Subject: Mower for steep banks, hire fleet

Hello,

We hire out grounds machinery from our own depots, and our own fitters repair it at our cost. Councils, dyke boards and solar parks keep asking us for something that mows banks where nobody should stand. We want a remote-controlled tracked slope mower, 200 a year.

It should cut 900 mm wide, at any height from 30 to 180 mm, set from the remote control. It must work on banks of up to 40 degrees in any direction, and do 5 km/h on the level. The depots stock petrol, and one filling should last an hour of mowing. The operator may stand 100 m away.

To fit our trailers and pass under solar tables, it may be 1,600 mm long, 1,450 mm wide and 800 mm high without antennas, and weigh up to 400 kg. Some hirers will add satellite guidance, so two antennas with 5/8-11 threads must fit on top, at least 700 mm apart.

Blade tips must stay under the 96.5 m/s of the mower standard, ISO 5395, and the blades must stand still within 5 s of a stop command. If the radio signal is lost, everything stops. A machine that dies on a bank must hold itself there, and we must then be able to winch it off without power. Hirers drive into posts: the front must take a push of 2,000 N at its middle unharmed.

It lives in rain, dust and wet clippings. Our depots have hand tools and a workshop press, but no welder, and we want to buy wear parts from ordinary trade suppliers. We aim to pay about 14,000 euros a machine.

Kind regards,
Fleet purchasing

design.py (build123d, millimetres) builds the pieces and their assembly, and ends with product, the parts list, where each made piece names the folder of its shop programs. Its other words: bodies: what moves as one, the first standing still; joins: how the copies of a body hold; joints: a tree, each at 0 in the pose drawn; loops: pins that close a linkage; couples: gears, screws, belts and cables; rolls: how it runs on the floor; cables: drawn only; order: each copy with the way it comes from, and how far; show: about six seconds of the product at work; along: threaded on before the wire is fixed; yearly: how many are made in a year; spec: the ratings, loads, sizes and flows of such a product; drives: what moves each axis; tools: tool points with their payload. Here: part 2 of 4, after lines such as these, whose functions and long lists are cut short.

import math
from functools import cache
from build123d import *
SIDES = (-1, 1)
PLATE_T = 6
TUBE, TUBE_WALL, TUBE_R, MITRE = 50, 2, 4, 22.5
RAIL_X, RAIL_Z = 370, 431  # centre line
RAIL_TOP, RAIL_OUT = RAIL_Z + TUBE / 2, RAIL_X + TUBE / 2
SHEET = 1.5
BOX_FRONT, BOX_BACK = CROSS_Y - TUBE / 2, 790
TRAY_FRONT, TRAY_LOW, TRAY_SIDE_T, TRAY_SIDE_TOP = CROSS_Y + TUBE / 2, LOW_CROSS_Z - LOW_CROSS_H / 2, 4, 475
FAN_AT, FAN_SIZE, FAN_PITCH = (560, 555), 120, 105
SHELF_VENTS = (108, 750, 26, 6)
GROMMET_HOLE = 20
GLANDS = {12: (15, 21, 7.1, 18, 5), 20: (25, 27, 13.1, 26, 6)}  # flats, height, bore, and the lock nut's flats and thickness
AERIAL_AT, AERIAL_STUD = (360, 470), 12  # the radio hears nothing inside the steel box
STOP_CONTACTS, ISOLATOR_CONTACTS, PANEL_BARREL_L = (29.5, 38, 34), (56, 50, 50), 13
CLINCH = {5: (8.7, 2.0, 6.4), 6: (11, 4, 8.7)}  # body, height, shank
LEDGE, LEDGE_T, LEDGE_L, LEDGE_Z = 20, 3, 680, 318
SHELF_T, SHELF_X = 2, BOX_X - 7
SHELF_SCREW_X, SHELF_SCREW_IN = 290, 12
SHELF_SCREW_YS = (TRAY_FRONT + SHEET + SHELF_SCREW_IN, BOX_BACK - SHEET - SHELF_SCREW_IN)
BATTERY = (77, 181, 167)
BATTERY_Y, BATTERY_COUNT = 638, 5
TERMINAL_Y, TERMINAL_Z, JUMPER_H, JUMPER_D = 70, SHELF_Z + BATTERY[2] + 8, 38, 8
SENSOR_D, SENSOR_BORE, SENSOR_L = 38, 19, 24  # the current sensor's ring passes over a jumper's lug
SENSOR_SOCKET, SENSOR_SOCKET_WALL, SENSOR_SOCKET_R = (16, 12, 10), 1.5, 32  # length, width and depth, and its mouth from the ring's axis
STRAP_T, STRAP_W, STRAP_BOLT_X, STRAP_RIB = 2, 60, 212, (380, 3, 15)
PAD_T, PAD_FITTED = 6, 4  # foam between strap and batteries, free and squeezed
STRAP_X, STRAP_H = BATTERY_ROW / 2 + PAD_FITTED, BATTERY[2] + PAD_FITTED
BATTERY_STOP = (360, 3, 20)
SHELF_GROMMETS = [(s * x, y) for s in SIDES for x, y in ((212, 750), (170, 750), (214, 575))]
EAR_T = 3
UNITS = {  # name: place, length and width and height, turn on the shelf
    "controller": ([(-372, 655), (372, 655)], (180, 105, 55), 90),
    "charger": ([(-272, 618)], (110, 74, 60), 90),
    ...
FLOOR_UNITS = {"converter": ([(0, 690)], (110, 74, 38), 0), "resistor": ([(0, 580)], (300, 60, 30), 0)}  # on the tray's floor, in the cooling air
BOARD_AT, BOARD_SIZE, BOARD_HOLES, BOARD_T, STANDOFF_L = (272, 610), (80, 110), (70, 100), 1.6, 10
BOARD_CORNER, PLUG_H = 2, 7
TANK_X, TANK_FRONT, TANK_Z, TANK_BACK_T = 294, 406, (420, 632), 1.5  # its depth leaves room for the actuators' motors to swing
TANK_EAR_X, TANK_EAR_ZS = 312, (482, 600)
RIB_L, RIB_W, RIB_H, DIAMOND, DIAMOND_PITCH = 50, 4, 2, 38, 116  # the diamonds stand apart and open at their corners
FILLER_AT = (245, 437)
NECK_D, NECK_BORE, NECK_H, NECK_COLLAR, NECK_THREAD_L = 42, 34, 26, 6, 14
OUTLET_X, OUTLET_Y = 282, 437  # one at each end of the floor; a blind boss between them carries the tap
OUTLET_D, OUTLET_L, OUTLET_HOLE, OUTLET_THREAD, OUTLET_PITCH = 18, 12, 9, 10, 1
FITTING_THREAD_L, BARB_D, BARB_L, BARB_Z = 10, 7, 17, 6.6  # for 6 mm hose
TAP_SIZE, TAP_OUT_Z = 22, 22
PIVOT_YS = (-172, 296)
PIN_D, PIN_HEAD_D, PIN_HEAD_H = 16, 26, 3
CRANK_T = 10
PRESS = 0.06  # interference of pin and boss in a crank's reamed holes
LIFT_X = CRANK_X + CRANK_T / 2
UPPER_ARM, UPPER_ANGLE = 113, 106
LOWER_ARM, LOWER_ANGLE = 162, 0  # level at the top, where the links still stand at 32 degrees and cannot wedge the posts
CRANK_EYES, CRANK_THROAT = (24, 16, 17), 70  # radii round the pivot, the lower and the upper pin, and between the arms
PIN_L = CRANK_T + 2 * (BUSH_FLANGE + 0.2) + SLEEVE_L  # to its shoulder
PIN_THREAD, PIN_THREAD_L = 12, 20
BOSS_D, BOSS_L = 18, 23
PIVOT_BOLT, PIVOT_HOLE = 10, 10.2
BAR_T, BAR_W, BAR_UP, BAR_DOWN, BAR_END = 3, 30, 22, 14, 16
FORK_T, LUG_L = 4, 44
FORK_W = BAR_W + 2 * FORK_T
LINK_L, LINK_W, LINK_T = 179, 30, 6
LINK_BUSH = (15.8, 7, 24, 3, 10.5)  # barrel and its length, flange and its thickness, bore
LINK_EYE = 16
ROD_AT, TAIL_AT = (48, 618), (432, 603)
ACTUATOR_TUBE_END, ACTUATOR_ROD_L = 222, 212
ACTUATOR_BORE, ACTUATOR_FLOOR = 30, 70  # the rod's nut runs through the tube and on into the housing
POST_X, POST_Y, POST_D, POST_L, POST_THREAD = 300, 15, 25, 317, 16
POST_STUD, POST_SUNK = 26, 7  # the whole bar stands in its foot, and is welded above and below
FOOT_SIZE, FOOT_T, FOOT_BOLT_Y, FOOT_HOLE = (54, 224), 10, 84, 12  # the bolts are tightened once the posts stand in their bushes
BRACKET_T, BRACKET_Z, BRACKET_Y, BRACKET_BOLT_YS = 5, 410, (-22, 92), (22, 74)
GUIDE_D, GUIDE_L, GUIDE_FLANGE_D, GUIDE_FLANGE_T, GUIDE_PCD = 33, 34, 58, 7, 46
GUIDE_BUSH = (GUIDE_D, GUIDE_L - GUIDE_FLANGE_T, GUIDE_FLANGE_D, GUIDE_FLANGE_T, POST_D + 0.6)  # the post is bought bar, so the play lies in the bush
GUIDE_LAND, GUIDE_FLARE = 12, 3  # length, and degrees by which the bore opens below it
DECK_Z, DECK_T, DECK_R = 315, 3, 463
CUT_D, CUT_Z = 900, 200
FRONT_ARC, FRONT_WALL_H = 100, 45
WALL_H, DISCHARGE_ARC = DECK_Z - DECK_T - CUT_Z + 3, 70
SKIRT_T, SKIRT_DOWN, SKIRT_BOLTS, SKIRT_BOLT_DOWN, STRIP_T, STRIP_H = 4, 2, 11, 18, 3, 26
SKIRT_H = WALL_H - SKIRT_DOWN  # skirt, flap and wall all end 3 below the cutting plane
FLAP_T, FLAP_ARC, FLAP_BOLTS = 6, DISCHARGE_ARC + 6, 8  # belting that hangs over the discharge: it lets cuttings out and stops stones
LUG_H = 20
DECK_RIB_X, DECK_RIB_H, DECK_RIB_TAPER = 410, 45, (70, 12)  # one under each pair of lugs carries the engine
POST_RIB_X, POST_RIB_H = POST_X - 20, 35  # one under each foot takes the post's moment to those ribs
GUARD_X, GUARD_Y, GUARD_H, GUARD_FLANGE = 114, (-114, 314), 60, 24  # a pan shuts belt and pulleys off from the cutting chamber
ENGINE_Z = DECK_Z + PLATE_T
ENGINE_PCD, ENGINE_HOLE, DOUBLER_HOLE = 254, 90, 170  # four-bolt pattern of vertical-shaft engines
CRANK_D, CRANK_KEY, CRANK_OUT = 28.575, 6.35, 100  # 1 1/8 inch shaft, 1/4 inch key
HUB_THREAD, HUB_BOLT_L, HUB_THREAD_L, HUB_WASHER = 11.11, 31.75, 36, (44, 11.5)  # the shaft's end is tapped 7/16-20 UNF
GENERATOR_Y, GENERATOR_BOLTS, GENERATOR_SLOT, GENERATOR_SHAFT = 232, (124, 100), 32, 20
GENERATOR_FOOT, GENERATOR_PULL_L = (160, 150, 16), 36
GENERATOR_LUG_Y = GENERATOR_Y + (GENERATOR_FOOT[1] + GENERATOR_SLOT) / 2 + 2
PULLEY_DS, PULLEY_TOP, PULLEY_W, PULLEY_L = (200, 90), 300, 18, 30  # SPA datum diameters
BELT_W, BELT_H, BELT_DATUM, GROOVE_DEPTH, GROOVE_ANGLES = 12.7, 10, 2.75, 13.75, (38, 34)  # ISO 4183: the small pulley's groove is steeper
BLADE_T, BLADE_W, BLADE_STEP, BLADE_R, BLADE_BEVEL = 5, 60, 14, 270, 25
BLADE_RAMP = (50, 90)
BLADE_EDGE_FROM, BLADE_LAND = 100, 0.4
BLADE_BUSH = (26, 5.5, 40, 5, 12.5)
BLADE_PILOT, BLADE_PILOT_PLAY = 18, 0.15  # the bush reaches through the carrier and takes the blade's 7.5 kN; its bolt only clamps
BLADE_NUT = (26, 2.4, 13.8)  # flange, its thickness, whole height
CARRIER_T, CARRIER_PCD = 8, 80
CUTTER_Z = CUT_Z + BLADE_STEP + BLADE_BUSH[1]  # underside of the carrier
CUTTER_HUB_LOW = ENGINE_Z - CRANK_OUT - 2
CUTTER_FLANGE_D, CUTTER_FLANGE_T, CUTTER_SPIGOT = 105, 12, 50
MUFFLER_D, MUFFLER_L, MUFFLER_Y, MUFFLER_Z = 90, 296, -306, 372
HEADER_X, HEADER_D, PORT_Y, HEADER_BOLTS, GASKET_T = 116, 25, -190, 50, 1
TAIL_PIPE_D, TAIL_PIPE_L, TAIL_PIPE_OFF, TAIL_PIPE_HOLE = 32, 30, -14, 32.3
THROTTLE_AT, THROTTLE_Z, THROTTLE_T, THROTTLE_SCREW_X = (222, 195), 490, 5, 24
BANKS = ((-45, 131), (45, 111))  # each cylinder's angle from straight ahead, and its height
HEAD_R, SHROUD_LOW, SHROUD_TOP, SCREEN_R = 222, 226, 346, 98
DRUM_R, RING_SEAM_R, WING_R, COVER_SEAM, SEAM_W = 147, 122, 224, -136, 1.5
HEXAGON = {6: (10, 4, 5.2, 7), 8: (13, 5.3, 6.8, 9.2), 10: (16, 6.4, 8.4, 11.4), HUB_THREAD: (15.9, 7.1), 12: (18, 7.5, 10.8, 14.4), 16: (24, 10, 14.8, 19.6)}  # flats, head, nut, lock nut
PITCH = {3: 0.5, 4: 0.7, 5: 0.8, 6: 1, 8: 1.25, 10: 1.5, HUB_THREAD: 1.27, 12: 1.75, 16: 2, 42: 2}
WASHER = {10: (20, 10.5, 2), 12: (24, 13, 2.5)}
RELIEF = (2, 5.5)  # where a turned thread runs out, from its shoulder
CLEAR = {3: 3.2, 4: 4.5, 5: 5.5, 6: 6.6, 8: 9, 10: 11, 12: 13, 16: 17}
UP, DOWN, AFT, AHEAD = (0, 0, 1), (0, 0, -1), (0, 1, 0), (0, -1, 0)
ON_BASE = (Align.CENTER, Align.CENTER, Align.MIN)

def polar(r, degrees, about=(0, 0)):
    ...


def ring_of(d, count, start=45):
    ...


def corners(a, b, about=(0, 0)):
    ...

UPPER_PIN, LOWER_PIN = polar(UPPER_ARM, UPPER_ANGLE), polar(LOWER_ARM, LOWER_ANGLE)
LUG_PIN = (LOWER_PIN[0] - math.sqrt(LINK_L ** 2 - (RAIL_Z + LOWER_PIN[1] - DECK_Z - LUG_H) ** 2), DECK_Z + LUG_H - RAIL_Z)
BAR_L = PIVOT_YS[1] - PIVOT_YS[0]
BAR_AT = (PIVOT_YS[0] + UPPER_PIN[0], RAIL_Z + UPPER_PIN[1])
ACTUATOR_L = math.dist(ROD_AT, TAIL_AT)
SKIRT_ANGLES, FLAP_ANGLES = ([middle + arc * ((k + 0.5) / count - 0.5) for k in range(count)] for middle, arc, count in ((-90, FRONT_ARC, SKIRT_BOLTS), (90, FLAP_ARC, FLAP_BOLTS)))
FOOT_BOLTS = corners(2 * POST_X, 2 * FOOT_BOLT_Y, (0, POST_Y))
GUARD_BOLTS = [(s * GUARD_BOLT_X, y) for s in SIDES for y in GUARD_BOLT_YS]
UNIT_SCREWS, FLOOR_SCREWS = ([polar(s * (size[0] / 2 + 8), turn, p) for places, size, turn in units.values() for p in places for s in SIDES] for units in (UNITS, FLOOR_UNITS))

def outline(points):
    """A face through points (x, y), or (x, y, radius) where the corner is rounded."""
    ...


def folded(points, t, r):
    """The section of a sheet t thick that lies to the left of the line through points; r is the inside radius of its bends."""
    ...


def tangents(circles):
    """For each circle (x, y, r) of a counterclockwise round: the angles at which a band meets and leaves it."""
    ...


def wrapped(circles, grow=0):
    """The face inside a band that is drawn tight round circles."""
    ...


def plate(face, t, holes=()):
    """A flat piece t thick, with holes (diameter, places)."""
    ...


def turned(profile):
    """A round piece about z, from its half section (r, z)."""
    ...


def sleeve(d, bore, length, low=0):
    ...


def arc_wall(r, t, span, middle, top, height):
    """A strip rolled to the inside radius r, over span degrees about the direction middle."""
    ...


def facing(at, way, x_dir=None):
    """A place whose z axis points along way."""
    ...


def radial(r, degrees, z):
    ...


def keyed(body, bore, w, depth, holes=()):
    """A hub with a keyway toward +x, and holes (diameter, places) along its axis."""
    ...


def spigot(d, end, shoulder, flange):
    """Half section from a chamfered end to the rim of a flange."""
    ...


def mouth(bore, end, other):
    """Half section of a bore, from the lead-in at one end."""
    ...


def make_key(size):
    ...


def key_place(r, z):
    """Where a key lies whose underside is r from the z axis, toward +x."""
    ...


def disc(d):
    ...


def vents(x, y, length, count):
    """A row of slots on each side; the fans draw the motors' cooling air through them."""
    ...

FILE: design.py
def make_ledge():
    with BuildPart() as ledge:
        with BuildSketch(Plane.YZ):
            add(outline([(0, 0), (0, LEDGE), (LEDGE_T, LEDGE), (LEDGE_T, LEDGE_T), (LEDGE, LEDGE_T), (LEDGE, 0)]))
        extrude(amount=LEDGE_L / 2, both=True)
        with Locations(*[(s * SHELF_SCREW_X, SHELF_SCREW_IN) for s in SIDES]):
            Hole(CLINCH[5][2] / 2)
    return ledge.part


def make_shelf():
    face = outline([(x, y, 6) for x, y in ((-SHELF_X, TRAY_FRONT + 3), (SHELF_X, TRAY_FRONT + 3), (SHELF_X, BOX_BACK - 3), (-SHELF_X, BOX_BACK - 3))])
    return plate(face - vents(*SHELF_VENTS), SHELF_T, [(CLEAR[5], [(s * SHELF_SCREW_X, y) for s in SIDES for y in SHELF_SCREW_YS]), (CLINCH[5][2], UNIT_SCREWS), (GROMMET_HOLE, SHELF_GROMMETS),
                                 (CLINCH[6][2], [(s * STRAP_BOLT_X, BATTERY_Y) for s in SIDES]), (4.2, corners(*BOARD_HOLES, BOARD_AT))])


def flat_bar(size):
    with BuildPart() as bar:
        Box(*size, align=ON_BASE)
    return bar.part


def make_battery_stop():
    return flat_bar(BATTERY_STOP)


def make_strap_rib():
    return flat_bar(STRAP_RIB)


def make_battery_strap():
    w, foot = STRAP_X, STRAP_BOLT_X + 12
    with BuildPart() as strap:
        with BuildSketch(Plane.XZ):
            add(folded([(-foot, 0), (-w, 0), (-w, STRAP_H), (w, STRAP_H), (w, 0), (foot, 0)], STRAP_T, STRAP_T))
        extrude(amount=STRAP_W / 2, both=True)
        with Locations(*[(s * STRAP_BOLT_X, 0) for s in SIDES]):
            Hole(CLEAR[6] / 2, 10)
    return strap.part


def make_battery_pad():
    with BuildPart() as pad:
        with BuildSketch(Plane.XZ):
            add(outline([(-STRAP_X, 20), (STRAP_X, 20), (STRAP_X, STRAP_H, STRAP_T), (-STRAP_X, STRAP_H, STRAP_T)]))
            Rectangle(2 * (STRAP_X - PAD_T), 2 * (STRAP_H - PAD_T), mode=Mode.SUBTRACT)
        extrude(amount=STRAP_W / 2, both=True)
    return pad.part


def make_control_board():
    with BuildPart() as board:
        with BuildSketch():
            RectangleRounded(*BOARD_SIZE, BOARD_CORNER)
            with Locations(*corners(*BOARD_HOLES)):
                Circle(CLEAR[3] / 2, mode=Mode.SUBTRACT)
        extrude(amount=BOARD_T)
    return board.part


def make_battery():
    with BuildPart() as battery:
        Box(*BATTERY, align=ON_BASE)
        fillet(battery.edges().filter_by(Axis.Z), 4)
        with Locations(*[(0, s * TERMINAL_Y, BATTERY[2]) for s in SIDES]):
            Cylinder(7, 8, align=ON_BASE)
    return battery.part


def make_current_sensor():
    """A ring about x, with its socket on top."""
    length, w, depth = SENSOR_SOCKET
    with BuildPart() as sensor:
        Cylinder(SENSOR_D / 2, SENSOR_L, rotation=(0, 90, 0))
        Box(length, w, SENSOR_SOCKET_R, align=ON_BASE)
        Cylinder(SENSOR_BORE / 2, SENSOR_L, rotation=(0, 90, 0), mode=Mode.SUBTRACT)
        with BuildSketch(Plane.XY.offset(SENSOR_SOCKET_R)):
            Rectangle(length - 2 * SENSOR_SOCKET_WALL, w - 2 * SENSOR_SOCKET_WALL)
        extrude(amount=-depth, mode=Mode.SUBTRACT)
    return sensor.part


def make_unit(name, fins=0):
    """An electrical unit in a case with two ears."""
    length, w, h = (UNITS | FLOOR_UNITS)[name][1]
    with BuildPart() as unit:
        Box(length, w, h, align=ON_BASE)
        fillet(unit.edges().filter_by(Axis.X).group_by(Axis.Z)[-1], 3)
        if fins:
            with Locations((0, 0, h)):
                with GridLocations(0, (w - 10) / fins, 1, fins):
                    Box(length - 70, 5, 14, mode=Mode.SUBTRACT)  # the terminals stand on the flat ends
        Box(length + 30, min(w, 40), EAR_T, align=ON_BASE)
        with Locations(*[(s * (length / 2 + 8), 0) for s in SIDES]):
            Hole(CLEAR[5] / 2, 10)
    return unit.part


def make_fan():
    with BuildPart() as fan:
        with BuildSketch():
            RectangleRounded(FAN_SIZE, FAN_SIZE, 6)
            Circle(FAN_SIZE / 2 - 3, mode=Mode.SUBTRACT)
            Circle(22)
            with PolarLocations(39, 7):
                Rectangle(40, 5, rotation=15)
            with Locations(*corners(FAN_PITCH, FAN_PITCH)):
                Circle(4 / 2, mode=Mode.SUBTRACT)
        extrude(amount=25)
    return fan.part


def make_panel_body():
    """Collar and threaded barrel of a 22 mm panel switch."""
    return turned([(0, -1), (9.2, -1), (9.2, 11), (14.75, 11, 1.2), (14.75, 0), (11, 0), (11, -PANEL_BARREL_L), (0, -PANEL_BARREL_L)])


def make_panel_nut():
    return sleeve(29, 22, 6, -SHEET - 6)


def make_contact_block(size):
    with BuildPart() as block:
        with Locations((0, 0, -PANEL_BARREL_L - size[2])):
            Box(*size, align=ON_BASE)
    return block.part


def make_stop_head():
    return turned([(0, 4), (9, 4), (9, 20), (20, 20, 1.5), (20, 39, 9.5), (0, 39)])


def make_isolator_knob():
    with BuildPart() as knob:
        add(turned([(0, -1), (9.2, -1), (9.2, 11), (14, 11), (14, 16), (0, 16)]))
        with Locations((0, 0, 16)):
            Box(8, 44, 14, align=ON_BASE)
    return knob.part


def make_grommet(panel):
    """It is pushed in by its cone."""
    r = GROMMET_HOLE / 2
    return turned([(7.5, -3), (r + 3, -3, 1.5), (r + 3, 0), (r, 0), (r, panel), (r + 0.8, panel), (r - 0.8, panel + 5), (7.5, panel + 5)])


def make_gland(d):
    """The panel's outer face is z = 0."""
    flats, h, bore, _, nut = GLANDS[d]
    with BuildPart() as gland:  # body, seal and dome nut in one
        add(turned([(0, -nut - 2), (d / 2 - 0.7, -nut - 2), (d / 2, -nut - 1.3), (d / 2, 0), (0.48 * flats, 0), (0.48 * flats, h, 0.15 * flats), (0, h)]))
        add([hexagon(flats, 1, 0.2 * h), hexagon(flats, 0.3 * h, 0.34 * h)])
        Hole(bore / 2, 2 * h)
    return gland.part


def make_gland_nut(d):
    *_, flats, t = GLANDS[d]
    with BuildPart() as nut:
        add(hexagon(flats, -SHEET - t, t))
        Hole(d / 2, 20)
    return nut.part


def make_aerial():
    return turned([(0, -12), (AERIAL_STUD / 2, -12), (AERIAL_STUD / 2, 0), (23, 0), (23, 15, 8), (0, 15)])


def make_antenna_base():
    return turned([(0, 6), (35.5, 6), (35.5, 0), (44, 0), (44, 9, 3), (24, 11), (22, 8), (0, 8)])


def make_antenna_magnet():
    return plate(disc(70), 6)


def make_antenna_stud():
    with BuildPart() as stud:  # 5/8-11 stud for a dish
        with BuildSketch(Plane.XY.offset(8)):
            RegularPolygon(12, 6, major_radius=False)
        extrude(amount=10)
        with Locations((0, 0, 18)):
            Cylinder(8, 9, align=ON_BASE)
    return stud.part


# Fuel tank

TANK_BACK = BOX_FRONT - TANK_BACK_T
TANK_RIBS = [(polar(DIAMOND, a, (k * DIAMOND_PITCH, sum(TANK_Z) / 2 + 20)), a + 90) for k in (-1, 0, 1) for a in (45, 135, 225, 315)]


def tank_line():
    return [(TANK_BACK, TANK_Z[1]), (TANK_FRONT, TANK_Z[1]), (TANK_FRONT, TANK_Z[0]), (TANK_BACK, TANK_Z[0])]


def tank_rib():
    with BuildPart() as rib:
        with BuildSketch():
            SlotOverall(RIB_L + 2 * RIB_H, RIB_W + 2 * RIB_H)
        with BuildSketch(Plane.XY.offset(RIB_H)):
            SlotOverall(RIB_L, RIB_W)
        loft(ruled=True)
    return rib.part


def make_tank_shell():
    rib = tank_rib()
    with BuildPart() as shell:
        with BuildSketch(Plane.YZ):
            add(folded(tank_line(), SHEET, SHEET))
        extrude(amount=TANK_X, both=True)
        for y, mode in ((TANK_FRONT, Mode.ADD), (TANK_FRONT + SHEET, Mode.SUBTRACT)):
            add([Plane.XZ.offset(-y).location * Location((*p, 0), (0, 0, a)) * rib for p, a in TANK_RIBS], mode=mode)
        with Locations((*FILLER_AT, TANK_Z[1])):
            Hole(NECK_BORE / 2, 5)
        with Locations(*[(s * OUTLET_X, OUTLET_Y, TANK_Z[0]) for s in SIDES]):
            Hole(OUTLET_HOLE / 2, 5)
    return shell.part


def make_tank_end():
    w, h = TANK_BACK - TANK_FRONT, TANK_Z[1] - TANK_Z[0]
    return plate(outline([(w, 0), (w, h), (0, h, 2 * SHEET), (0, 0, 2 * SHEET)]), SHEET)


def make_tank_back():
    with BuildPart() as back:
        with BuildSketch():
            with Locations((0, sum(TANK_Z) / 2)):
                Rectangle(2 * (TANK_X + SHEET), TANK_Z[1] - TANK_Z[0])
            with Locations(*[(0, z) for z in TANK_EAR_ZS]):
                RectangleRounded(2 * TANK_EAR_X + 26, 30, 6)
            with Locations(*[(s * TANK_EAR_X, z) for s in SIDES for z in TANK_EAR_ZS]):
                Circle(CLEAR[6] / 2, mode=Mode.SUBTRACT)
        extrude(amount=TANK_BACK_T)
    return back.part


def make_filler_neck():
    return turned([(NECK_BORE / 2, 0), (NECK_D / 2, 0), *stud(NECK_D, NECK_H - NECK_COLLAR, NECK_COLLAR), (NECK_BORE / 2, NECK_H)])


def make_fuel_outlet():
    return sleeve(OUTLET_D, OUTLET_THREAD, OUTLET_L)


def fuel_fitting(size, height, barbs):
    """A square body on a threaded stub that points to -z, with barbs (height, direction); the waterways inside are the maker's."""
    with BuildPart() as fitting:
        Box(size, size, height, align=ON_BASE)
        fillet(fitting.edges().filter_by(Axis.Z), 2)
        add(sleeve(OUTLET_THREAD, 4, FITTING_THREAD_L, -FITTING_THREAD_L))
        with Locations(*[facing((way[0] * size / 2, way[1] * size / 2, z), way) for z, way in barbs]):
            add(turned([(2, 0), (3, 0), (3, BARB_L - 6), (BARB_D / 2, BARB_L - 6), (2.7, BARB_L), (2, BARB_L)]))
    return fitting.part


def make_fuel_elbow():
    return fuel_fitting(11, 12, [(BARB_Z, (1, 0, 0))])


def make_tap_body():
    body = fuel_fitting(TAP_SIZE, 34, [(BARB_Z, (-1, 0, 0)), (BARB_Z, (1, 0, 0)), (TAP_OUT_Z, (1, 0, 0))])
    with BuildPart() as tap:
        add(body)
        with Locations(facing((0, TAP_SIZE / 2, TAP_OUT_Z), AFT)):
            Hole(5.05, 16)
    return tap.part


def make_tap_lever():
    with BuildPart() as lever:
        add(turned([(0, -16), (5, -16), (5, 0), (8, 0), (8, 4), (0, 4)]))
        with Locations((8, 0, 4)):
            Box(32, 6, 8, align=ON_BASE)
    return lever.part


def make_filler_cap():
    low = NECK_H - NECK_THREAD_L + 1
    with BuildPart() as cap:
        add(turned([(NECK_D / 2, low), (33, low), (33, NECK_H + 5, 4), (0, NECK_H + 8), (0, NECK_H), (NECK_D / 2, NECK_H)]))
        with PolarLocations(35, 18):
            Cylinder(3.2, NECK_H + 8, align=ON_BASE, mode=Mode.SUBTRACT)
    return cap.part


# Lift


def make_bell_crank():
    hub, lower, upper = [(*at, r) for at, r in zip(((0, 0), LOWER_PIN, UPPER_PIN), CRANK_EYES)]
    with BuildPart() as crank:
        with BuildSketch() as arms:
            add([wrapped([hub, lower]), wrapped([hub, upper])])
            fillet(arms.vertices().sort_by_distance((*polar(hub[2], (UPPER_ANGLE + LOWER_ANGLE) / 2), 0))[0], CRANK_THROAT)
            Circle(PIN_D / 2, mode=Mode.SUBTRACT)
            with Locations(UPPER_PIN):
                Circle(BOSS_D / 2, mode=Mode.SUBTRACT)
            with Locations(LOWER_PIN):
                Circle(PIVOT_BOLT / 2, mode=Mode.SUBTRACT)
        extrude(amount=CRANK_T)
    return crank.part


def stud(d, length, shoulder):
    """Half section of a threaded end that stands on a shoulder: a land for the washer, relief, thread and chamfer."""
    root = round(d / 2 - 0.7 * PITCH[d], 1)
    near, far = (shoulder + z for z in RELIEF)
    return [(d / 2, shoulder), (d / 2, near), (root, near), (root, far), (d / 2, far), (d / 2, shoulder + length - d / 2 + root), (root, shoulder + length)]


def pin_profile():
    seat, journal = (PIN_D + PRESS) / 2, PIN_D / 2 - 0.025
    head = [(PIN_HEAD_D / 2 - 1, -PIN_HEAD_H), (PIN_HEAD_D / 2, 1 - PIN_HEAD_H), (PIN_HEAD_D / 2, 0)]
    return [*head, (seat, 0), (seat, CRANK_T - 1), (journal, CRANK_T), (journal, PIN_L - 0.5), (journal - 0.3, PIN_L), *stud(PIN_THREAD, PIN_THREAD_L, PIN_L)]


def make_pivot_pin():
    return turned([(0, -PIN_HEAD_H), *pin_profile(), (0, PIN_L + PIN_THREAD_L)])


def boss_profile():
    r, end = (BOSS_D + PRESS) / 2, BOSS_L / 2
    return [(r - 0.5, end), (r, end - 1.5), (r, -end)]


def make_crank_boss():
    return turned([(PIVOT_HOLE / 2, BOSS_L / 2), *boss_profile(), (PIVOT_HOLE / 2, -BOSS_L / 2)])


def hat_profile(d, length, flange):
    return [(d / 2 - 0.3, length), (d / 2, length - 0.3), (d / 2, 0), (flange / 2, 0)]


def top_hat(d, length, flange, t, bore):
    return turned([(bore / 2, length), *hat_profile(d, length, flange), (flange / 2, -t), (bore / 2, -t)])


def make_link_bush():
    return top_hat(*LINK_BUSH)


def make_hanger_link():
    return plate(wrapped([(0, 0, LINK_W / 2), (LINK_L, 0, LINK_W / 2)]), LINK_T, [(LINK_EYE, [(0, 0), (LINK_L, 0)])])


def make_tie_bar():
    w = BAR_W / 2
    with BuildPart() as bar:
        with BuildSketch(Plane.XZ.offset(BAR_END)):
            add(folded([(w, -BAR_DOWN), (w, BAR_UP), (-w, BAR_UP), (-w, -BAR_DOWN)], BAR_T, BAR_T))
        extrude(amount=-BAR_L - 2 * BAR_END)
        with BuildSketch(Plane.YZ):
            add(outline([(-BAR_END, BAR_UP), (-BAR_END, -BAR_DOWN, 12), (BAR_L + BAR_END, -BAR_DOWN, 12), (BAR_L + BAR_END, BAR_UP)]))
            with Locations((0, 0), (BAR_L, 0)):
                Circle(PIVOT_HOLE / 2, mode=Mode.SUBTRACT)
        extrude(amount=BAR_W, both=True, mode=Mode.INTERSECT)
    return bar.part


def make_rod_lug():
    low = BAR_AT[1] - ROD_AT[1]
    return plate(wrapped([(0, 0, 15), (4 - LUG_L / 2, low + 4, 4), (LUG_L / 2 - 4, low + 4, 4)]), FORK_T, [(PIVOT_HOLE, [(0, 0)])])


# Actuator: z runs from the tail pin to the rod pin, the pins lie along x, and the motor stands out toward +x

ACTUATOR_MOTOR_AT = (-24, 62)


def make_actuator_housing():
    y, z = ACTUATOR_MOTOR_AT
    with BuildPart() as housing:
        with Locations((0, 0, 30)):
            Box(54, 54, 64, align=ON_BASE)
        fillet(housing.edges().filter_by(Axis.Z), 5)
        with BuildSketch(Plane.XY.offset(38)):  # seam of the rear cover
            Rectangle(60, 60)
            RectangleRounded(52, 52, 4, mode=Mode.SUBTRACT)
        extrude(amount=1, mode=Mode.SUBTRACT)
        with Locations(*[(*p, 27) for p in corners(41, 41)]):  # its screws
            Cylinder(3.5, 3, align=ON_BASE)
        with Locations((0, -25, 94)):  # terminal box of the end switches
            Box(20, 13, 29, align=ON_BASE)
        add(turned([(0, 90), (24, 90), (24, 118), (20, 122), (18, 122), (18, 100), (0, 100)]))
        with Locations((0, 0, ACTUATOR_FLOOR)):
            Cylinder(ACTUATOR_BORE / 2, ACTUATOR_TUBE_END, align=ON_BASE, mode=Mode.SUBTRACT)
        with BuildSketch(Plane.YZ):
            add(wrapped([(0, 0, 13), (0, 31, 13)]))
            Circle(PIVOT_HOLE / 2, mode=Mode.SUBTRACT)
        extrude(amount=FORK_W / 2 - FORK_T - 0.5, both=True)
        with Locations(facing((22, y, z), (1, 0, 0))):  # motor
            Cylinder(29, 82, align=ON_BASE)
    return housing.part


def make_actuator_cap():
    with BuildPart() as cap:
        with Locations(facing((104, *ACTUATOR_MOTOR_AT), (1, 0, 0))):
            add(turned([(0, 0), (30, 0), (30, 6, 2), (12, 7), (11, 10), (0, 10)]))
            with Locations(*[(*p, 5) for p in ring_of(46, 2, 0)]):  # heads of the motor's tie screws
                Cylinder(3.2, 3.5, align=ON_BASE)
    return cap.part


def make_actuator_tube():
    r, stop = ACTUATOR_BORE / 2, ACTUATOR_L - ACTUATOR_ROD_L + 10
    with BuildPart() as case:
        add(turned([(r, 100), (18, 100), (18, ACTUATOR_TUBE_END - 10), (13.1, ACTUATOR_TUBE_END - 10), (13.1, stop), (r, stop)]))
        with Locations((0, -22, 123)):  # strip with the end switches
            Box(16, 12, ACTUATOR_TUBE_END - 133, align=ON_BASE)
    return case.part


def make_actuator_wiper():
    with BuildPart() as wiper:
        with BuildSketch(Plane.XY.offset(ACTUATOR_TUBE_END - 10)):
            Circle(19.5)
            with Locations((0, -22)):
                Rectangle(18, 14)
            Circle(13.1, mode=Mode.SUBTRACT)
        extrude(amount=10)
    return wiper.part


def make_actuator_rod():
    low = ACTUATOR_L - ACTUATOR_ROD_L
    with BuildPart() as rod:
        add(turned([(0, low), (14.9, low), (14.9, low + 10), (13, low + 10), (13, ACTUATOR_L + 13), (0, ACTUATOR_L + 13)]))
        with Locations(facing((0, 0, ACTUATOR_L), (1, 0, 0))):
            Cylinder(8, FORK_W - 2 * FORK_T - 1)
            Cylinder(PIVOT_HOLE / 2, FORK_W, mode=Mode.SUBTRACT)
    return rod.part


def make_actuator_plug():
    return turned([(0, ACTUATOR_L + 13), (13, ACTUATOR_L + 13), (13, ACTUATOR_L + 16, 2), (0, ACTUATOR_L + 17)])


def make_guide_post():
    return turned([(0, -POST_SUNK), (POST_D / 2 - 1, -POST_SUNK), (POST_D / 2, 1 - POST_SUNK), (POST_D / 2, POST_L), *stud(POST_THREAD, POST_STUD, POST_L), (0, POST_L + POST_STUD)])


def make_post_foot():
    with BuildPart() as foot:
        with BuildSketch():
            RectangleRounded(*FOOT_SIZE, 6)
            Circle(POST_D / 2 + 0.15, mode=Mode.SUBTRACT)
            with Locations(*[(0, s * FOOT_BOLT_Y) for s in SIDES]):
                Circle(FOOT_HOLE / 2, mode=Mode.SUBTRACT)
        extrude(amount=FOOT_T)
    return foot.part


def make_guide_bracket(s=1):
    reach, low = RAIL_X - TUBE / 2 - POST_X, -BRACKET_T
    line = [(-36, low), (reach, low), (reach, RAIL_TOP - 3 - BRACKET_Z)]
    with BuildPart() as bracket:
        with BuildSketch(Plane.XZ.offset(POST_Y - BRACKET_Y[0])):
            add(folded(line, BRACKET_T, BRACKET_T))
        extrude(amount=BRACKET_Y[0] - BRACKET_Y[1])
        Hole(GUIDE_D / 2 + 0.2, 10)
        with Locations(*ring_of(GUIDE_PCD, 4)):
            Hole(5 / 2, 10)
        with Locations(*[facing((reach, y - POST_Y, RAIL_Z - BRACKET_Z), (1, 0, 0)) for y in BRACKET_BOLT_YS]):
            Hole(CLEAR[10] / 2, 6)
        if s < 0:
            mirror(about=Plane.YZ, mode=Mode.REPLACE)
    return bracket.part


def make_guide_bracket_left():
    return make_guide_bracket(-1)


def make_guide_bracket_right():
    return make_guide_bracket(1)


def guide_bore():
    """Half section of the flare and the land, from the barrel's end to the flange."""
    _, length, _, t, bore = GUIDE_BUSH
    return [(bore / 2 + (GUIDE_L - GUIDE_LAND) * math.tan(math.radians(GUIDE_FLARE)), length), (bore / 2, GUIDE_LAND - t), (bore / 2, -t)]


def make_guide_bush():
    d, length, flange, t, _ = GUIDE_BUSH
    with BuildPart() as bush:
        add(turned([*hat_profile(d, length, flange), (flange / 2, -t), *reversed(guide_bore())]))
        with Locations(*ring_of(GUIDE_PCD, 4)):
            Hole(CLEAR[5] / 2, 20)
    return bush.part


# Deck


def mounting_holes(middle):
    with BuildSketch() as holes:
        Circle(middle / 2)
        with Locations(*ring_of(ENGINE_PCD, 4)):
            Circle(CLEAR[10] / 2)
        with Locations((0, GENERATOR_Y)):
            SlotCenterToCenter(GENERATOR_SLOT, 44, rotation=90)
            with Locations(*corners(*GENERATOR_BOLTS)):
                SlotCenterToCenter(GENERATOR_SLOT, CLEAR[10], rotation=90)
    return holes.sketch


def make_deck_plate():
    with BuildPart() as deck:
        with BuildSketch():
            Circle(DECK_R)
            for s in SIDES:  # ears for the rear lugs
                add(wrapped([(0, 0, DECK_R), (s * (LIFT_X - 8), PIVOT_YS[1] + LUG_PIN[0] + 10, 30)]))
            add(mounting_holes(ENGINE_HOLE), mode=Mode.SUBTRACT)
            with Locations(*FOOT_BOLTS):
                Circle(CLEAR[10] / 2, mode=Mode.SUBTRACT)
            with Locations(*GUARD_BOLTS):
                Circle(CLINCH[6][2] / 2, mode=Mode.SUBTRACT)
        extrude(amount=DECK_T)
    return deck.part


def make_engine_plate():
    with BuildPart() as doubler:
        with BuildSketch():
            add(outline([(-112, -112, 22), (112, -112, 22), (112, 112, 22), (82, 150, 22), (82, GENERATOR_LUG_Y - 6, 12), (-82, GENERATOR_LUG_Y - 6, 12), (-82, 150, 22), (-112, 112, 22)]))
            add(mounting_holes(DOUBLER_HOLE), mode=Mode.SUBTRACT)
        extrude(amount=PLATE_T)
    return doubler.part


DECK_WALL = (DECK_R - DECK_T, DECK_T, 360 - FRONT_ARC, 90, 0, WALL_H)
FRONT_WALL = (DECK_R - DECK_T, DECK_T, FRONT_ARC, -90, 0, FRONT_WALL_H)

SKIRT = (DECK_R, SKIRT_T, FRONT_ARC, -90, -SKIRT_DOWN, SKIRT_H)
SKIRT_STRIP = (DECK_R + SKIRT_T, STRIP_T, FRONT_ARC, -90, STRIP_H / 2 - SKIRT_BOLT_DOWN, STRIP_H)
FLAP = (DECK_R, FLAP_T, FLAP_ARC, 90, -SKIRT_DOWN, SKIRT_H)
FLAP_STRIP = (DECK_R + FLAP_T, STRIP_T, FLAP_ARC, 90, STRIP_H / 2 - SKIRT_BOLT_DOWN, STRIP_H)
DISCHARGE = [(90, DISCHARGE_ARC, WALL_H - FRONT_WALL_H)]  # the cuttings leave at the rear
DECK_RIB_YS = (PIVOT_YS[0] + LUG_PIN[0], GUARD_Y[1] + 8)
POST_RIB_L = DECK_RIB_YS[1] - DECK_RIB_YS[0] - DECK_T
RIB_NOTCHES = [(90 + s * math.degrees(math.acos(DECK_RIB_YS[1] / (DECK_R - DECK_T / 2))), 1, -DECK_RIB_H) for s in SIDES]  # the rear rib passes through the wall
SKIRT_SLITS = [(-90 + FRONT_ARC * k / 8, 0.5, SKIRT_H - FRONT_WALL_H) for k in range(-3, 4)]
FLAP_SLITS = [(90 + DISCHARGE_ARC * k / 6, 0.4, SKIRT_H - FRONT_WALL_H) for k in range(-3, 4)]


def deck_layer(wall, bolts, notches=()):
    """A rolled strip with notches (direction, degrees wide, depth) in its lower edge, or its upper one if the depth is negative, and holes for bolts in those directions."""
    r, t, _, _, top, height = wall
    with BuildPart() as layer:
        add(arc_wall(*wall))
        for middle, span, depth in notches:
            add(arc_wall(r - t, 3 * t, span, middle, top - height + depth if depth > 0 else top, abs(depth)), mode=Mode.SUBTRACT)
        with Locations(*[radial(r + t / 2, a, -SKIRT_BOLT_DOWN) for a in bolts]):
            Cylinder(CLEAR[6] / 2, 3 * t, mode=Mode.SUBTRACT)
    return layer.part


def make_deck_wall():
    return deck_layer(DECK_WALL, FLAP_ANGLES, DISCHARGE + RIB_NOTCHES)


def make_deck_rib():
    half = [(DECK_RIB_X, 0), (DECK_RIB_X, -DECK_RIB_TAPER[1], 4), (DECK_RIB_X - DECK_RIB_TAPER[0], -DECK_RIB_H, 10)]
    return plate(outline(half + [(-p[0], *p[1:]) for p in reversed(half)]), DECK_T)


def make_front_wall():
    return deck_layer(FRONT_WALL, SKIRT_ANGLES)


def make_skirt():
    return deck_layer(SKIRT, SKIRT_ANGLES, SKIRT_SLITS)


def make_skirt_strip():
    return deck_layer(SKIRT_STRIP, SKIRT_ANGLES)


def make_rear_flap():
    return deck_layer(FLAP, FLAP_ANGLES, FLAP_SLITS)


def make_flap_strip():
    return deck_layer(FLAP_STRIP, FLAP_ANGLES)


def make_post_rib():
    return flat_bar((POST_RIB_L, DECK_T, POST_RIB_H))


def make_belt_guard():
    """It hangs from z = 0; the cutter hub passes through its floor."""
    (front, back), w, low, top = GUARD_Y, GUARD_X, -GUARD_H, -SHEET
    with BuildPart() as guard:
        with BuildSketch(Plane.XZ.offset(-front - 2 * SHEET)):
            add(folded([(-w - GUARD_FLANGE, top), (-w - SHEET, top), (-w - SHEET, low), (w + SHEET, low), (w + SHEET, top), (w + GUARD_FLANGE, top)], SHEET, SHEET))
        extrude(amount=front - back + 4 * SHEET)
        with BuildSketch(Plane.YZ):
            add(folded([(front, -1), (front, low), (back, low), (back, -1)], SHEET, SHEET))
        extrude(amount=w - 2 * SHEET, both=True)
        with BuildSketch():
            Circle(CUTTER_SPIGOT / 2 + 2)
            with Locations(*GUARD_BOLTS):
                Circle(CLEAR[6] / 2)
        extrude(amount=low, mode=Mode.SUBTRACT)
    return guard.part


def make_deck_lug():
    return plate(wrapped([(0, 0, 16), (-26, -LUG_H, 0), (26, -LUG_H, 0)]), CRANK_T, [(PIVOT_BOLT, [(0, 0)])])


GENERATOR_SCREW_Z = ENGINE_Z + GENERATOR_FOOT[2] / 2


def make_generator_lug():
    low = DECK_Z - GENERATOR_SCREW_Z
    return plate(wrapped([(0, 0, 13), (-22, low, 0), (22, low, 0)]), PLATE_T, [(CLEAR[8], [(0, 0)])])


def make_throttle_bracket():
    h = THROTTLE_Z - DECK_Z
    with BuildPart() as bracket:
        with BuildSketch(Plane.YZ):
            add(folded([(36, 0), (36, h), (-32, h)], THROTTLE_T, 1.5 * THROTTLE_T))
        extrude(amount=36, both=True)
        with Locations(*[(s * THROTTLE_SCREW_X, 0, h) for s in SIDES]):
            Hole(5 / 2, 10)
    return bracket.part


def make_throttle_body():
    with BuildPart() as body:
        Box(62, 40, EAR_T, align=ON_BASE)
        with BuildSketch(Plane.YZ):
            add(wrapped([(0, 12, 11), (-18, 1, 0), (18, 1, 0)]))
        extrude(amount=13, both=True)
        with Locations((0, 0, EAR_T)):
            Box(18, 50, 30, align=ON_BASE, mode=Mode.SUBTRACT)
        with Locations(facing((0, 0, 12), (1, 0, 0))):
            Cylinder(3, 26)
        with Locations(*[(s * THROTTLE_SCREW_X, 0) for s in SIDES]):
            Hole(CLEAR[5] / 2, 10)
    return body.part


def make_throttle_lever():
    with BuildPart() as lever:
        with BuildSketch(Plane.YZ):
            add(wrapped([(0, 0, 7), (0, 42, 3)]))
            Circle(3.05, mode=Mode.SUBTRACT)
        extrude(amount=9, both=True)
        with Locations(facing((0, 0, 45), (1, 0, 0))):
            Cylinder(5, 52)
    return lever.part


# Cutter and generator drive

CRANK_KEY_SIZE, GENERATOR_KEY_SIZE = (CRANK_KEY, CRANK_KEY, 72), (6, 6, 22)
CRANK_KEY_AT = key_place(CRANK_D / 2 - 3.5, 39 - CRANK_OUT)
GENERATOR_KEY_AT = key_place(GENERATOR_SHAFT / 2 - 3.5, PULLEY_TOP - PULLEY_L / 2 - ENGINE_Z + 0.5)
GROOVE_SLOPES = [math.tan(math.radians(a / 2)) for a in GROOVE_ANGLES]
GROOVE_ROOTS = [BELT_W - 2 * GROOVE_DEPTH * slope for slope in GROOVE_SLOPES]
ENGINE_PULLEY, GENERATOR_PULLEY, KEYWAY = (PULLEY_DS[0], CRANK_D, 56, CRANK_KEY, GROOVE_ROOTS[0]), (PULLEY_DS[1], GENERATOR_SHAFT, 44, GENERATOR_KEY_SIZE[0], GROOVE_ROOTS[1]), 3


def pulley(datum, bore, boss, key, root):
    """Its flat face lies on z = 0 and its boss points up."""
    r, mid = datum / 2 + BELT_DATUM, PULLEY_W / 2
    groove = [(r, mid + BELT_W / 2), (r - GROOVE_DEPTH, mid + root / 2), (r - GROOVE_DEPTH, mid - root / 2), (r, mid - BELT_W / 2)]
    return keyed(turned([*mouth(bore, 0, PULLEY_L), *spigot(boss, PULLEY_L, PULLEY_W, 2 * r), *groove, (r, 0)]), bore, key, KEYWAY)


def make_engine_pulley():
    return pulley(*ENGINE_PULLEY)


def make_generator_pulley():
    return pulley(*GENERATOR_PULLEY)


def make_belt():
    circles = [(0, y, d / 2 + BELT_DATUM) for y, d in zip((0, GENERATOR_Y), PULLEY_DS)]
    low = BELT_W / 2 - BELT_H * GROOVE_SLOPES[0]
    with BuildPart() as belt:
        start = polar(circles[0][2], tangents(circles)[0][1])
        with BuildSketch(Plane((*start, 0), x_dir=(*polar(1, tangents(circles)[0][1]), 0), z_dir=(*polar(1, tangents(circles)[0][1] - 90), 0))):
            add(outline([(0, -BELT_W / 2), (0, BELT_W / 2), (-BELT_H, low), (-BELT_H, -low)]))
        sweep(path=wrapped(circles).outer_wire())
    return belt.part


CUTTER_HUB_STEPS = (CUTTER_Z + CARRIER_T - CUTTER_HUB_LOW, PULLEY_TOP - PULLEY_L - CUTTER_HUB_LOW)


def make_cutter_hub():
    seat, top = CUTTER_HUB_STEPS
    body = turned([*mouth(CRANK_D, top, 0), *spigot(CUTTER_SPIGOT, 0, seat, CUTTER_FLANGE_D), *reversed(spigot(CUTTER_SPIGOT, top, seat + CUTTER_FLANGE_T, CUTTER_FLANGE_D))])
    return keyed(body, CRANK_D, CRANK_KEY, KEYWAY, [(10, ring_of(CARRIER_PCD, 4))])


def make_blade_carrier():
    ends = [(s * BLADE_R, 0) for s in SIDES]
    return plate(wrapped([(*ends[1], 28), (0, 0, 56), (*ends[0], 28), (0, 0, 56)]), CARRIER_T,
                 [(CUTTER_SPIGOT + 0.2, [(0, 0)]), (CLEAR[10], ring_of(CARRIER_PCD, 4)), (BLADE_PILOT, ends)])


BLADE_L = CUT_D / 2 - BLADE_R  # the tip is an arc about the pivot: a blade that swings stays 10 from the wall


def make_blade(ground=True):
    """Its pivot is the origin, and z = 0 is the cutting plane; the engine turns clockwise from above, so the edge leads toward -y."""
    w = BLADE_W / 2
    with BuildPart() as blade:
        with BuildSketch(Plane.XZ):
            add(folded([(-w, BLADE_STEP), (BLADE_RAMP[0], BLADE_STEP), (BLADE_RAMP[1], 0), (BLADE_L + w, 0)], BLADE_T, 3 * BLADE_T))
        extrude(amount=w, both=True)
        with BuildSketch():
            add(outline([(-w, -w, w - 2), (BLADE_L + w, -w), (BLADE_L + w, w), (-w, w, w - 2)]))
            Circle(BLADE_L, mode=Mode.INTERSECT)
            Circle(BLADE_BUSH[0] / 2 + 0.15, mode=Mode.SUBTRACT)
        extrude(amount=2 * BLADE_STEP, mode=Mode.INTERSECT)
        if ground:
            with BuildSketch(Plane.YZ.offset(BLADE_EDGE_FROM)):
                add(outline([(-w, BLADE_LAND), (-w, 2 * BLADE_T), polar(20, BLADE_BEVEL, (-w, BLADE_LAND))]))
            extrude(amount=BLADE_L, mode=Mode.SUBTRACT)
    return blade.part


def blade_bush_profile():
    """Pilot, barrel and flange; the pilot stops 0.5 short of the carrier's top."""
    d, length, flange, _, _ = BLADE_BUSH
    r, end = (BLADE_PILOT - BLADE_PILOT_PLAY) / 2, length + CARRIER_T - 0.5
    return [(r - 0.5, end), (r, end - 0.5), (r, length), (d / 2 - 0.3, length), *hat_profile(d, length, flange)[1:]]


def make_blade_bush():
    _, _, flange, t, bore = BLADE_BUSH
    profile = blade_bush_profile()
    return turned([(bore / 2, profile[0][1]), *profile, (flange / 2, -t), (bore / 2, -t)])


def make_blade_nut():
    flange, t, h = BLADE_NUT
    with BuildPart() as nut:
        add([turned([(0, 0), (flange / 2, 0), (flange / 2, t), (0, 2.5 * t)]), hexagon(HEXAGON[12][0], 0, h)])
        Hole(12 / 2, 40)
    return nut.part


def make_generator():
    with BuildPart() as case:
        with BuildSketch():
            RectangleRounded(*GENERATOR_FOOT[:2], 16)
            with Locations(*corners(*GENERATOR_BOLTS)):
                Circle(10 / 2, mode=Mode.SUBTRACT)
        extrude(amount=GENERATOR_FOOT[2])
        add(turned([(0, 16), (66, 16), (66, 30), (75, 36), (75, 130), (68, 136), (68, 165, 8), (0, 165)]))
        with Locations((0, 0, 150)):  # air slots round the rectifier
            with PolarLocations(68, 18):
                Box(12, 8, 18, mode=Mode.SUBTRACT)
        add(turned([(0, 0), (12.6, 0), (12.6, 30), (48, 30), (48, 120), (0, 120)]), mode=Mode.SUBTRACT)
        with Locations(facing((0, GENERATOR_FOOT[1] / 2, GENERATOR_FOOT[2] / 2), AFT)):
            Hole(8 / 2, GENERATOR_PULL_L)
    return case.part


def make_generator_rotor():
    r, shoulder = GENERATOR_SHAFT / 2, PULLEY_TOP - ENGINE_Z
    end = shoulder - PULLEY_L + 1
    with BuildPart() as rotor:
        add(turned([(0, end + 22), (4, end + 22), (4, end), (r, end), (r, shoulder), (12.5, shoulder), (12.5, 30.1), (47.5, 30.1), (47.5, 119.9), (0, 119.9)]))
        add(GENERATOR_KEY_AT * make_key(GENERATOR_KEY_SIZE), mode=Mode.SUBTRACT)
    return rotor.part


# Muffler: z runs across the machine, and x points to the engine

HEADER_L = PORT_Y - GASKET_T - PLATE_T - MUFFLER_Y - MUFFLER_D / 2 + 12
MUFFLER_RIM, MUFFLER_END_R = 13, 2  # each end is a spun cup that slips over the shell, as far as its inside radius lets it
MUFFLER_WALL = (MUFFLER_D / 2 - SHEET, SHEET, 359.5, -25, MUFFLER_L / 2, MUFFLER_L)


def make_muffler_shell():
    with BuildPart() as shell:
        add(arc_wall(*MUFFLER_WALL))
        with Locations(*[facing((MUFFLER_D / 2, 0, s * HEADER_X), (1, 0, 0)) for s in SIDES]):
            Hole(HEADER_D / 2, 12)
    return shell.part


def make_muffler_end():
    """Its floor's inside lies on z = 0, and its rim points up."""
    r = MUFFLER_D / 2
    with BuildPart() as cup:
        with BuildSketch(Plane.XZ):
            add(folded([(0, -SHEET), (r + SHEET, -SHEET), (r + SHEET, MUFFLER_RIM)], SHEET, MUFFLER_END_R))
        revolve(axis=Axis.Z)
    return cup.part


def make_muffler_outlet_end():
    with BuildPart() as cup:
        add(make_muffler_end())
        with Locations((TAIL_PIPE_OFF, -TAIL_PIPE_OFF)):
            Hole(TAIL_PIPE_HOLE / 2, 2 * SHEET)
    return cup.part


def make_muffler_baffle():
    return plate(disc(MUFFLER_D - 2 * SHEET - 0.1), SHEET, [(10, ring_of(60, 10)), (10, ring_of(28, 5))])


def make_header_pipe():
    return sleeve(HEADER_D, HEADER_D - 2 * SHEET, HEADER_L)


def make_header_flange(t=PLATE_T):
    ears = [(s * HEADER_BOLTS / 2, 0) for s in SIDES]
    return plate(wrapped([(*ears[1], 11), (0, 0, 18), (*ears[0], 11), (0, 0, 18)]), t, [(HEADER_D - 2 * SHEET, [(0, 0)]), (CLEAR[6], ears)])


def make_tail_pipe():
    return sleeve(TAIL_PIPE_D, TAIL_PIPE_D - 2 * SHEET, TAIL_PIPE_L)


# Engine: a 90 degree twin with its heads forward

PORT_Z = MUFFLER_Z - ENGINE_Z
PULSE_AT = (14, 36, 17)  # on the right valve cover


def bank(angle, r, z):
    """A place on a cylinder's axis: z points out along it and y up."""
    return facing((*polar(r, angle - 90), z), (*polar(1, angle - 90), 0), (*polar(1, angle), 0))


@cache
def make_engine_block():
    with BuildPart() as block:
        with BuildSketch():
            Circle(108)
            with Locations(*ring_of(ENGINE_PCD, 4)):
                Circle(22)
        extrude(amount=34)
        add(turned([(0, 30), (108, 30), (128, 50), (132, 76), (124, 82), (122, 200), (105, SHROUD_LOW + 14), (0, SHROUD_LOW + 14)]))
        for angle, z in BANKS:
            with Locations(bank(angle, 90, z)):
                Box(92, 92, HEAD_R - 90, align=ON_BASE)
                with Locations(*[(0, 0, 30 + 11 * k) for k in range(8)]):  # cooling fins
                    Box(118, 116, 4, align=ON_BASE)
            with Locations(bank(angle, HEAD_R - 10, z)):
                Box(108, 82, 10, align=ON_BASE)
        with Locations((0, -150, 150)):  # carburettor
            Box(70, 70, SHROUD_LOW - 150, align=ON_BASE)
        with Locations(*[facing((s * HEADER_X, PORT_Y, PORT_Z), AHEAD) for s in SIDES]):  # exhaust ports
            Box(70, 36, 130, align=(Align.CENTER, Align.CENTER, Align.MAX))
            Hole(HEADER_D / 2 - SHEET, 30)
            with Locations(*[(s * HEADER_BOLTS / 2, 0) for s in SIDES]):
                Hole(6 / 2, 16)
        with Locations(facing((110, 46, 58), (1, 0, 0))):  # oil filter seat
            Cylinder(36, 28, align=ON_BASE)
        with Locations(*ring_of(ENGINE_PCD, 4)):
            Cylinder(10 / 2, 26, align=ON_BASE, mode=Mode.SUBTRACT)
        add(turned([(0, 0), (17.6, 0), (17.6, 60), (70, 60), (70, 180), (17.6, 180), (17.6, 260), (0, 260)]), mode=Mode.SUBTRACT)
    return block.part


def make_crankshaft():
    r, shoulder, wheel = CRANK_D / 2, PULLEY_TOP - ENGINE_Z, SHROUD_LOW + 18
    with BuildPart() as shaft:
        add(turned([(0, HUB_THREAD_L - CRANK_OUT), (HUB_THREAD / 2, HUB_THREAD_L - CRANK_OUT), (HUB_THREAD / 2, -CRANK_OUT), (r - 1, -CRANK_OUT), (r, 1 - CRANK_OUT), (r, shoulder), (17.5, shoulder), (17.5, 60.1), (66, 60.1), (66, 179.9),
                    (17.5, 179.9), (17.5, wheel), (112, wheel), (112, wheel + 42), (25, wheel + 42), (20, wheel + 70), (0, wheel + 70)]))
        with BuildSketch(Plane.XY.offset(wheel + 42)):  # cooling fan on the flywheel
            with PolarLocations(82, 16):
                Rectangle(48, 3, rotation=25)
        extrude(amount=34)
        add(CRANK_KEY_AT * make_key(CRANK_KEY_SIZE), mode=Mode.SUBTRACT)
    return shaft.part


HOOD = ((-20, 146, 339, 32), (-90, 143, 341, 40), (COVER_SEAM, 139, 343, 44), (-185, 134, 342, 43), (-225, 127, 339, 40), (-258, 115, 331, 38), (-272, 102, 317, 40))  # y, half width, top, shoulder radius
HOOD_LOW = 252
COVER_KNOBS = [Location((s * 82, -243, 326), (0, 0, -s * 40)) for s in SIDES]
COVER_RIBS = (((77, -146), (55, -256)), ((87, -146), (65, -256)), ((113, -150), (93, -252)), ((122, -150), (102, -250)))
SCREEN_SCREWS, SCREEN_SEAT = ring_of(146, 4, 0), SHROUD_TOP + 21


@cache
def hood():
    """What the shroud and the air filter's cover make together, ahead of the fan."""
    with BuildPart() as whole:
        for y, w, top, r in HOOD:
            with BuildSketch(Plane.XZ.offset(-y)):
                add(outline([(-w + 8, HOOD_LOW, 10), (w - 8, HOOD_LOW, 10), (w, top, r), (-w, top, r)]))
        loft()
    return whole.part


def cover_room(gap=0):
    """What the filter's cover takes of the hood."""
    half = [(w + gap, y) for y, w, _, _ in HOOD if y < COVER_SEAM]
    half = [(HOOD[2][1] + gap, COVER_SEAM + gap), *half, (half[-1][0], half[-1][1] - 5)]
    return Pos(0, 0, HOOD_LOW + 18) * plate(outline(half + [(-x, y) for x, y in reversed(half)]), 100)


@cache
def make_engine_shroud():
    inner, outer = (polar(t, 45, polar(WING_R, -45)) for t in (-55, 62))
    half = [(*inner, 14), (*outer, 22), (168, 15, 200), (108, 108, 100)]
    with BuildPart() as wings:  # they lead the cooling air out to both heads
        with BuildSketch(Plane.XY.offset(SHROUD_LOW)):
            add(outline(half + [(-x, y, r) for x, y, r in reversed(half)]))
        extrude(amount=SHROUD_TOP - SHROUD_LOW)
        add(Pos(0, -20, -95) * Solid.make_sphere(434), mode=Mode.INTERSECT)
        fillet(wings.faces().filter_by(GeomType.SPHERE).edges().filter_by(lambda edge: edge.center().Z < 330), 12)
    with BuildPart() as shroud:
        add(turned([(0, SHROUD_LOW), (DRUM_R + 2, SHROUD_LOW), (DRUM_R, SHROUD_TOP - 5, 26), (RING_SEAM_R, SHROUD_TOP - 1), (RING_SEAM_R, SHROUD_TOP - 4),
                    (RING_SEAM_R - SEAM_W, SHROUD_TOP - 4), (RING_SEAM_R - SEAM_W, SHROUD_TOP), (SCREEN_R, SHROUD_TOP + 4), (0, SHROUD_TOP + 4)]))
        add([hood(), wings.part])
        add(cover_room(SEAM_W), mode=Mode.SUBTRACT)
        add(turned([(0, SHROUD_LOW), (128, SHROUD_LOW), (128, 310), (110, 330), (SCREEN_R - 8, 332), (SCREEN_R - 8, 360), (0, 360)]), mode=Mode.SUBTRACT)
        with Locations((0, HOOD[-1][0], HOOD_LOW + 7)):  # air inlet
            Box(54, 16, 5, mode=Mode.SUBTRACT)
    return shroud.part


def make_filter_cover():
    with BuildPart() as relief:
        with BuildSketch(Plane.XY.offset(300)):
            add(outline([(-44, -254, 4), (44, -254, 4), (67, -141, 4), (-67, -141, 4)]))  # panel for the label
            add([wrapped([(s * x, y, 2) for x, y in rib]) for s in SIDES for rib in COVER_RIBS])
        extrude(amount=60)
        add(Pos(0, 0, 2) * hood(), mode=Mode.INTERSECT)
    with BuildPart() as cover:
        add([hood(), relief.part])
        add(cover_room(), mode=Mode.INTERSECT)
        with Locations(*COVER_KNOBS):
            Cylinder(12.5, 30, align=ON_BASE, mode=Mode.SUBTRACT)
    return cover.part


def make_cover_knob():
    with BuildPart() as knob:
        with BuildSketch():
            Circle(8.5)
            SlotOverall(23, 5)
        extrude(amount=16)
        fillet(knob.edges().group_by(Axis.Z)[-1], 1.5)
    return knob.part


def make_fan_screen():
    low = SHROUD_TOP + 4
    with BuildPart() as screen:
        with BuildSketch(Plane.XY.offset(low)):
            Circle(SCREEN_R)
            Circle(SCREEN_R - 6, mode=Mode.SUBTRACT)
            for r in range(85, 25, -8):
                Circle(r + 1.5)
                Circle(r - 1.5, mode=Mode.SUBTRACT)
            Circle(22)
            with PolarLocations(57, 20):
                Rectangle(74, 2.5)
            with Locations(*SCREEN_SCREWS):
                Circle(8)
        extrude(amount=30)
        add(turned([(SCREEN_R - 7, low), (SCREEN_R - 0.5, low), (SCREEN_R - 0.5, low + 15), (60, low + 24), (0, low + 29), (0, low + 23), (60, low + 18), (SCREEN_R - 7, low + 10)]), mode=Mode.INTERSECT)
        with Locations(*[(*p, SCREEN_SEAT) for p in SCREEN_SCREWS]):
            Cylinder(6, 10, align=ON_BASE, mode=Mode.SUBTRACT)
    return screen.part


def make_engine_screw():
    """The flanged head of one of the engine's own screws."""
    with BuildPart() as head:
        Cylinder(5.5, 1.2, align=ON_BASE)
        add(hexagon(8, 0, 5))
    return head.part


def make_valve_cover():
    with BuildPart() as cover:
        with BuildSketch():
            RectangleRounded(108, 82, 10)
        extrude(amount=3)
        for z, w, h in ((3, 96, 72), (28, 90, 66), (34, 80, 56)):
            with BuildSketch(Plane.XY.offset(z)):
                RectangleRounded(w, h, 14)
        loft(ruled=True)
        with Locations(*[(0, y, 34) for y in (-18, -12, 12, 18)]):
            Box(60, 2.5, 3)
        with Locations((PULSE_AT[0], 0, PULSE_AT[2])):  # seat for the pump's nipple, which only one side has
            Box(14, 2 * PULSE_AT[1], 14)
        with BuildSketch(Plane.XY.offset(3)):
            with Locations(*corners(96, 70)):
                RegularPolygon(4.6, 6)
        extrude(amount=5)
    return cover.part


@cache
def make_intake_manifold():
    with BuildPart() as manifold:
        for s, z in ((-1, 179), (1, 163)):
            with BuildLine() as path:
                FilletPolyline((s * 82, -140, z), (s * 82, -240, z), (s * 10, -240, z), (s * 10, -170, z), radius=35)
            with BuildSketch(Plane((s * 82, -140, z), z_dir=AFT)):
                Circle(16)
            sweep(path=path.wire())
        with Locations((0, -228, 176)):  # web, with the boss for the governor's bracket
            Box(70, 36, 5)
            with Locations((0, -7, 0)):
                Cylinder(5.5, 6, align=ON_BASE)
                Hole(2.5, 7)
        with Locations(facing((82, -190, 163), (1, 0, 0))):  # vacuum plug
            Cylinder(8, 20, align=ON_BASE)
        add(make_engine_block(), mode=Mode.SUBTRACT)
    return manifold.part


def make_governor_plate():
    """Throttle and choke linkage under the carburettor."""
    with BuildPart() as bracket:
        with BuildSketch(Plane.XZ.offset(220)):
            add(wrapped([(-8, 136, 7), (-72, 136, 8)]))
            add(wrapped([(-72, 136, 8), (-76, 120, 4)]))
        extrude(amount=2)
        with Locations(*[facing((x, -226, 136), AFT) for x in (-12, -56)]):
            Cylinder(4.5, 150, align=ON_BASE)
        add(make_engine_block(), mode=Mode.SUBTRACT)
    return bracket.part.solids().sort_by(Axis.Y)[0]


def make_air_guide(angle, z):
    """The bright sheet that leads the cooling air down over a cylinder head."""
    with BuildPart() as guide:
        with Locations(bank(angle, HEAD_R - 4, z) * Pos(0, 41, 0)):
            Box(104, SHROUD_LOW - z - 41, 2, align=(Align.CENTER, Align.MIN, Align.MIN))
            with Locations((-30, 34, 0)):
                Box(5, 30, 6, mode=Mode.SUBTRACT)
        add([make_engine_block(), make_intake_manifold()], mode=Mode.SUBTRACT)
    return guide.part


def make_regulator():
    with BuildPart() as regulator:
        with Locations((8, 70, -2)):
            Box(68, 48, 40, align=ON_BASE)
        fillet(regulator.edges().group_by(Axis.Z)[-1], 3)
        with Locations((2, 70, 38)):  # recess for the label
            Box(42, 26, 2, mode=Mode.SUBTRACT)
    return regulator.part


def make_regulator_bracket():
    with BuildPart() as bracket:
        with BuildSketch(Plane.YZ):
            add(folded([(0, 16), (18, 16), (18, 0), (34, 0)], 1.5, 1.5))
        extrude(amount=34, both=True)
    return bracket.part


def make_loom_plug():
    with BuildPart() as plug:
        Box(34, 16, 11)
        fillet(plug.edges().filter_by(Axis.X), 2)
        with Locations((0, 0, 6)):  # latch
            Box(12, 6, 3)
    return plug.part


def make_pulse_nipple():
    """The crankcase's pulses work the fuel pump through it."""
    with BuildPart() as nipple:
        add([hexagon(11, 0, 5), turned([(0, 5), (3.5, 5), (3, 16), (0, 16)])])
    return nipple.part


def make_fuel_pump():
    with BuildPart() as pump:
        with Locations(bank(BANKS[1][0], HEAD_R - 10, 258) * Pos(24, 0, 0)):
            Box(44, 44, 38, align=ON_BASE)
            fillet(pump.edges(), 4)
            with Locations((0, 0, 38)):  # diaphragm cover
                Cylinder(11, 3, align=ON_BASE)
        add(make_engine_shroud(), mode=Mode.SUBTRACT)
    return pump.part


def make_oil_filter():
    return turned([(0, 0), (38, 0), (38, 68, 10), (0, 68)])


def make_starter():
    with BuildPart() as starter:
        with Locations((-150, 30, 90)):
            Cylinder(36, SHROUD_LOW - 90, align=ON_BASE)
        with Locations((-152, 112, 70)):  # oil filler and dipstick
            Cylinder(11, 205, align=ON_BASE)
        with Locations((-152, 112, 275)):
            Cylinder(17, 14, align=ON_BASE)
            Box(6, 30, 26, align=ON_BASE)
        with Locations(Location((-128, 70, 100), (0, 0, 10))):
            Box(50, 100, 16)
        add([make_engine_block(), make_engine_shroud()], mode=Mode.SUBTRACT)
    return starter.part


# Standard parts


def hexagon(flats, low, height):
    with BuildPart() as piece:
        with BuildSketch(Plane.XY.offset(low)):
            RegularPolygon(flats / 2, 6, major_radius=False)
        extrude(amount=height)
    return piece.part


@cache
def make_bolt(d, length):
    with BuildPart() as bolt:
        add(hexagon(HEXAGON[d][0], 0, HEXAGON[d][1]))
        add(turned([(0, 0), (d / 2, 0), (d / 2, 0.6 - length), (d / 2 - 0.6, -length), (0, -length)]))
    return bolt.part


@cache
def make_nut(d, locking=True):
    flats, _, h, whole = HEXAGON[d]
    with BuildPart() as nut:
        add(hexagon(flats, 0, h))
        if locking:
            add(turned([(0, h), (0.47 * flats, h), (0.4 * flats, whole), (0, whole)]))
        Hole(d / 2, 40)
    return nut.part


def make_washer(d):
    return sleeve(*WASHER[d])
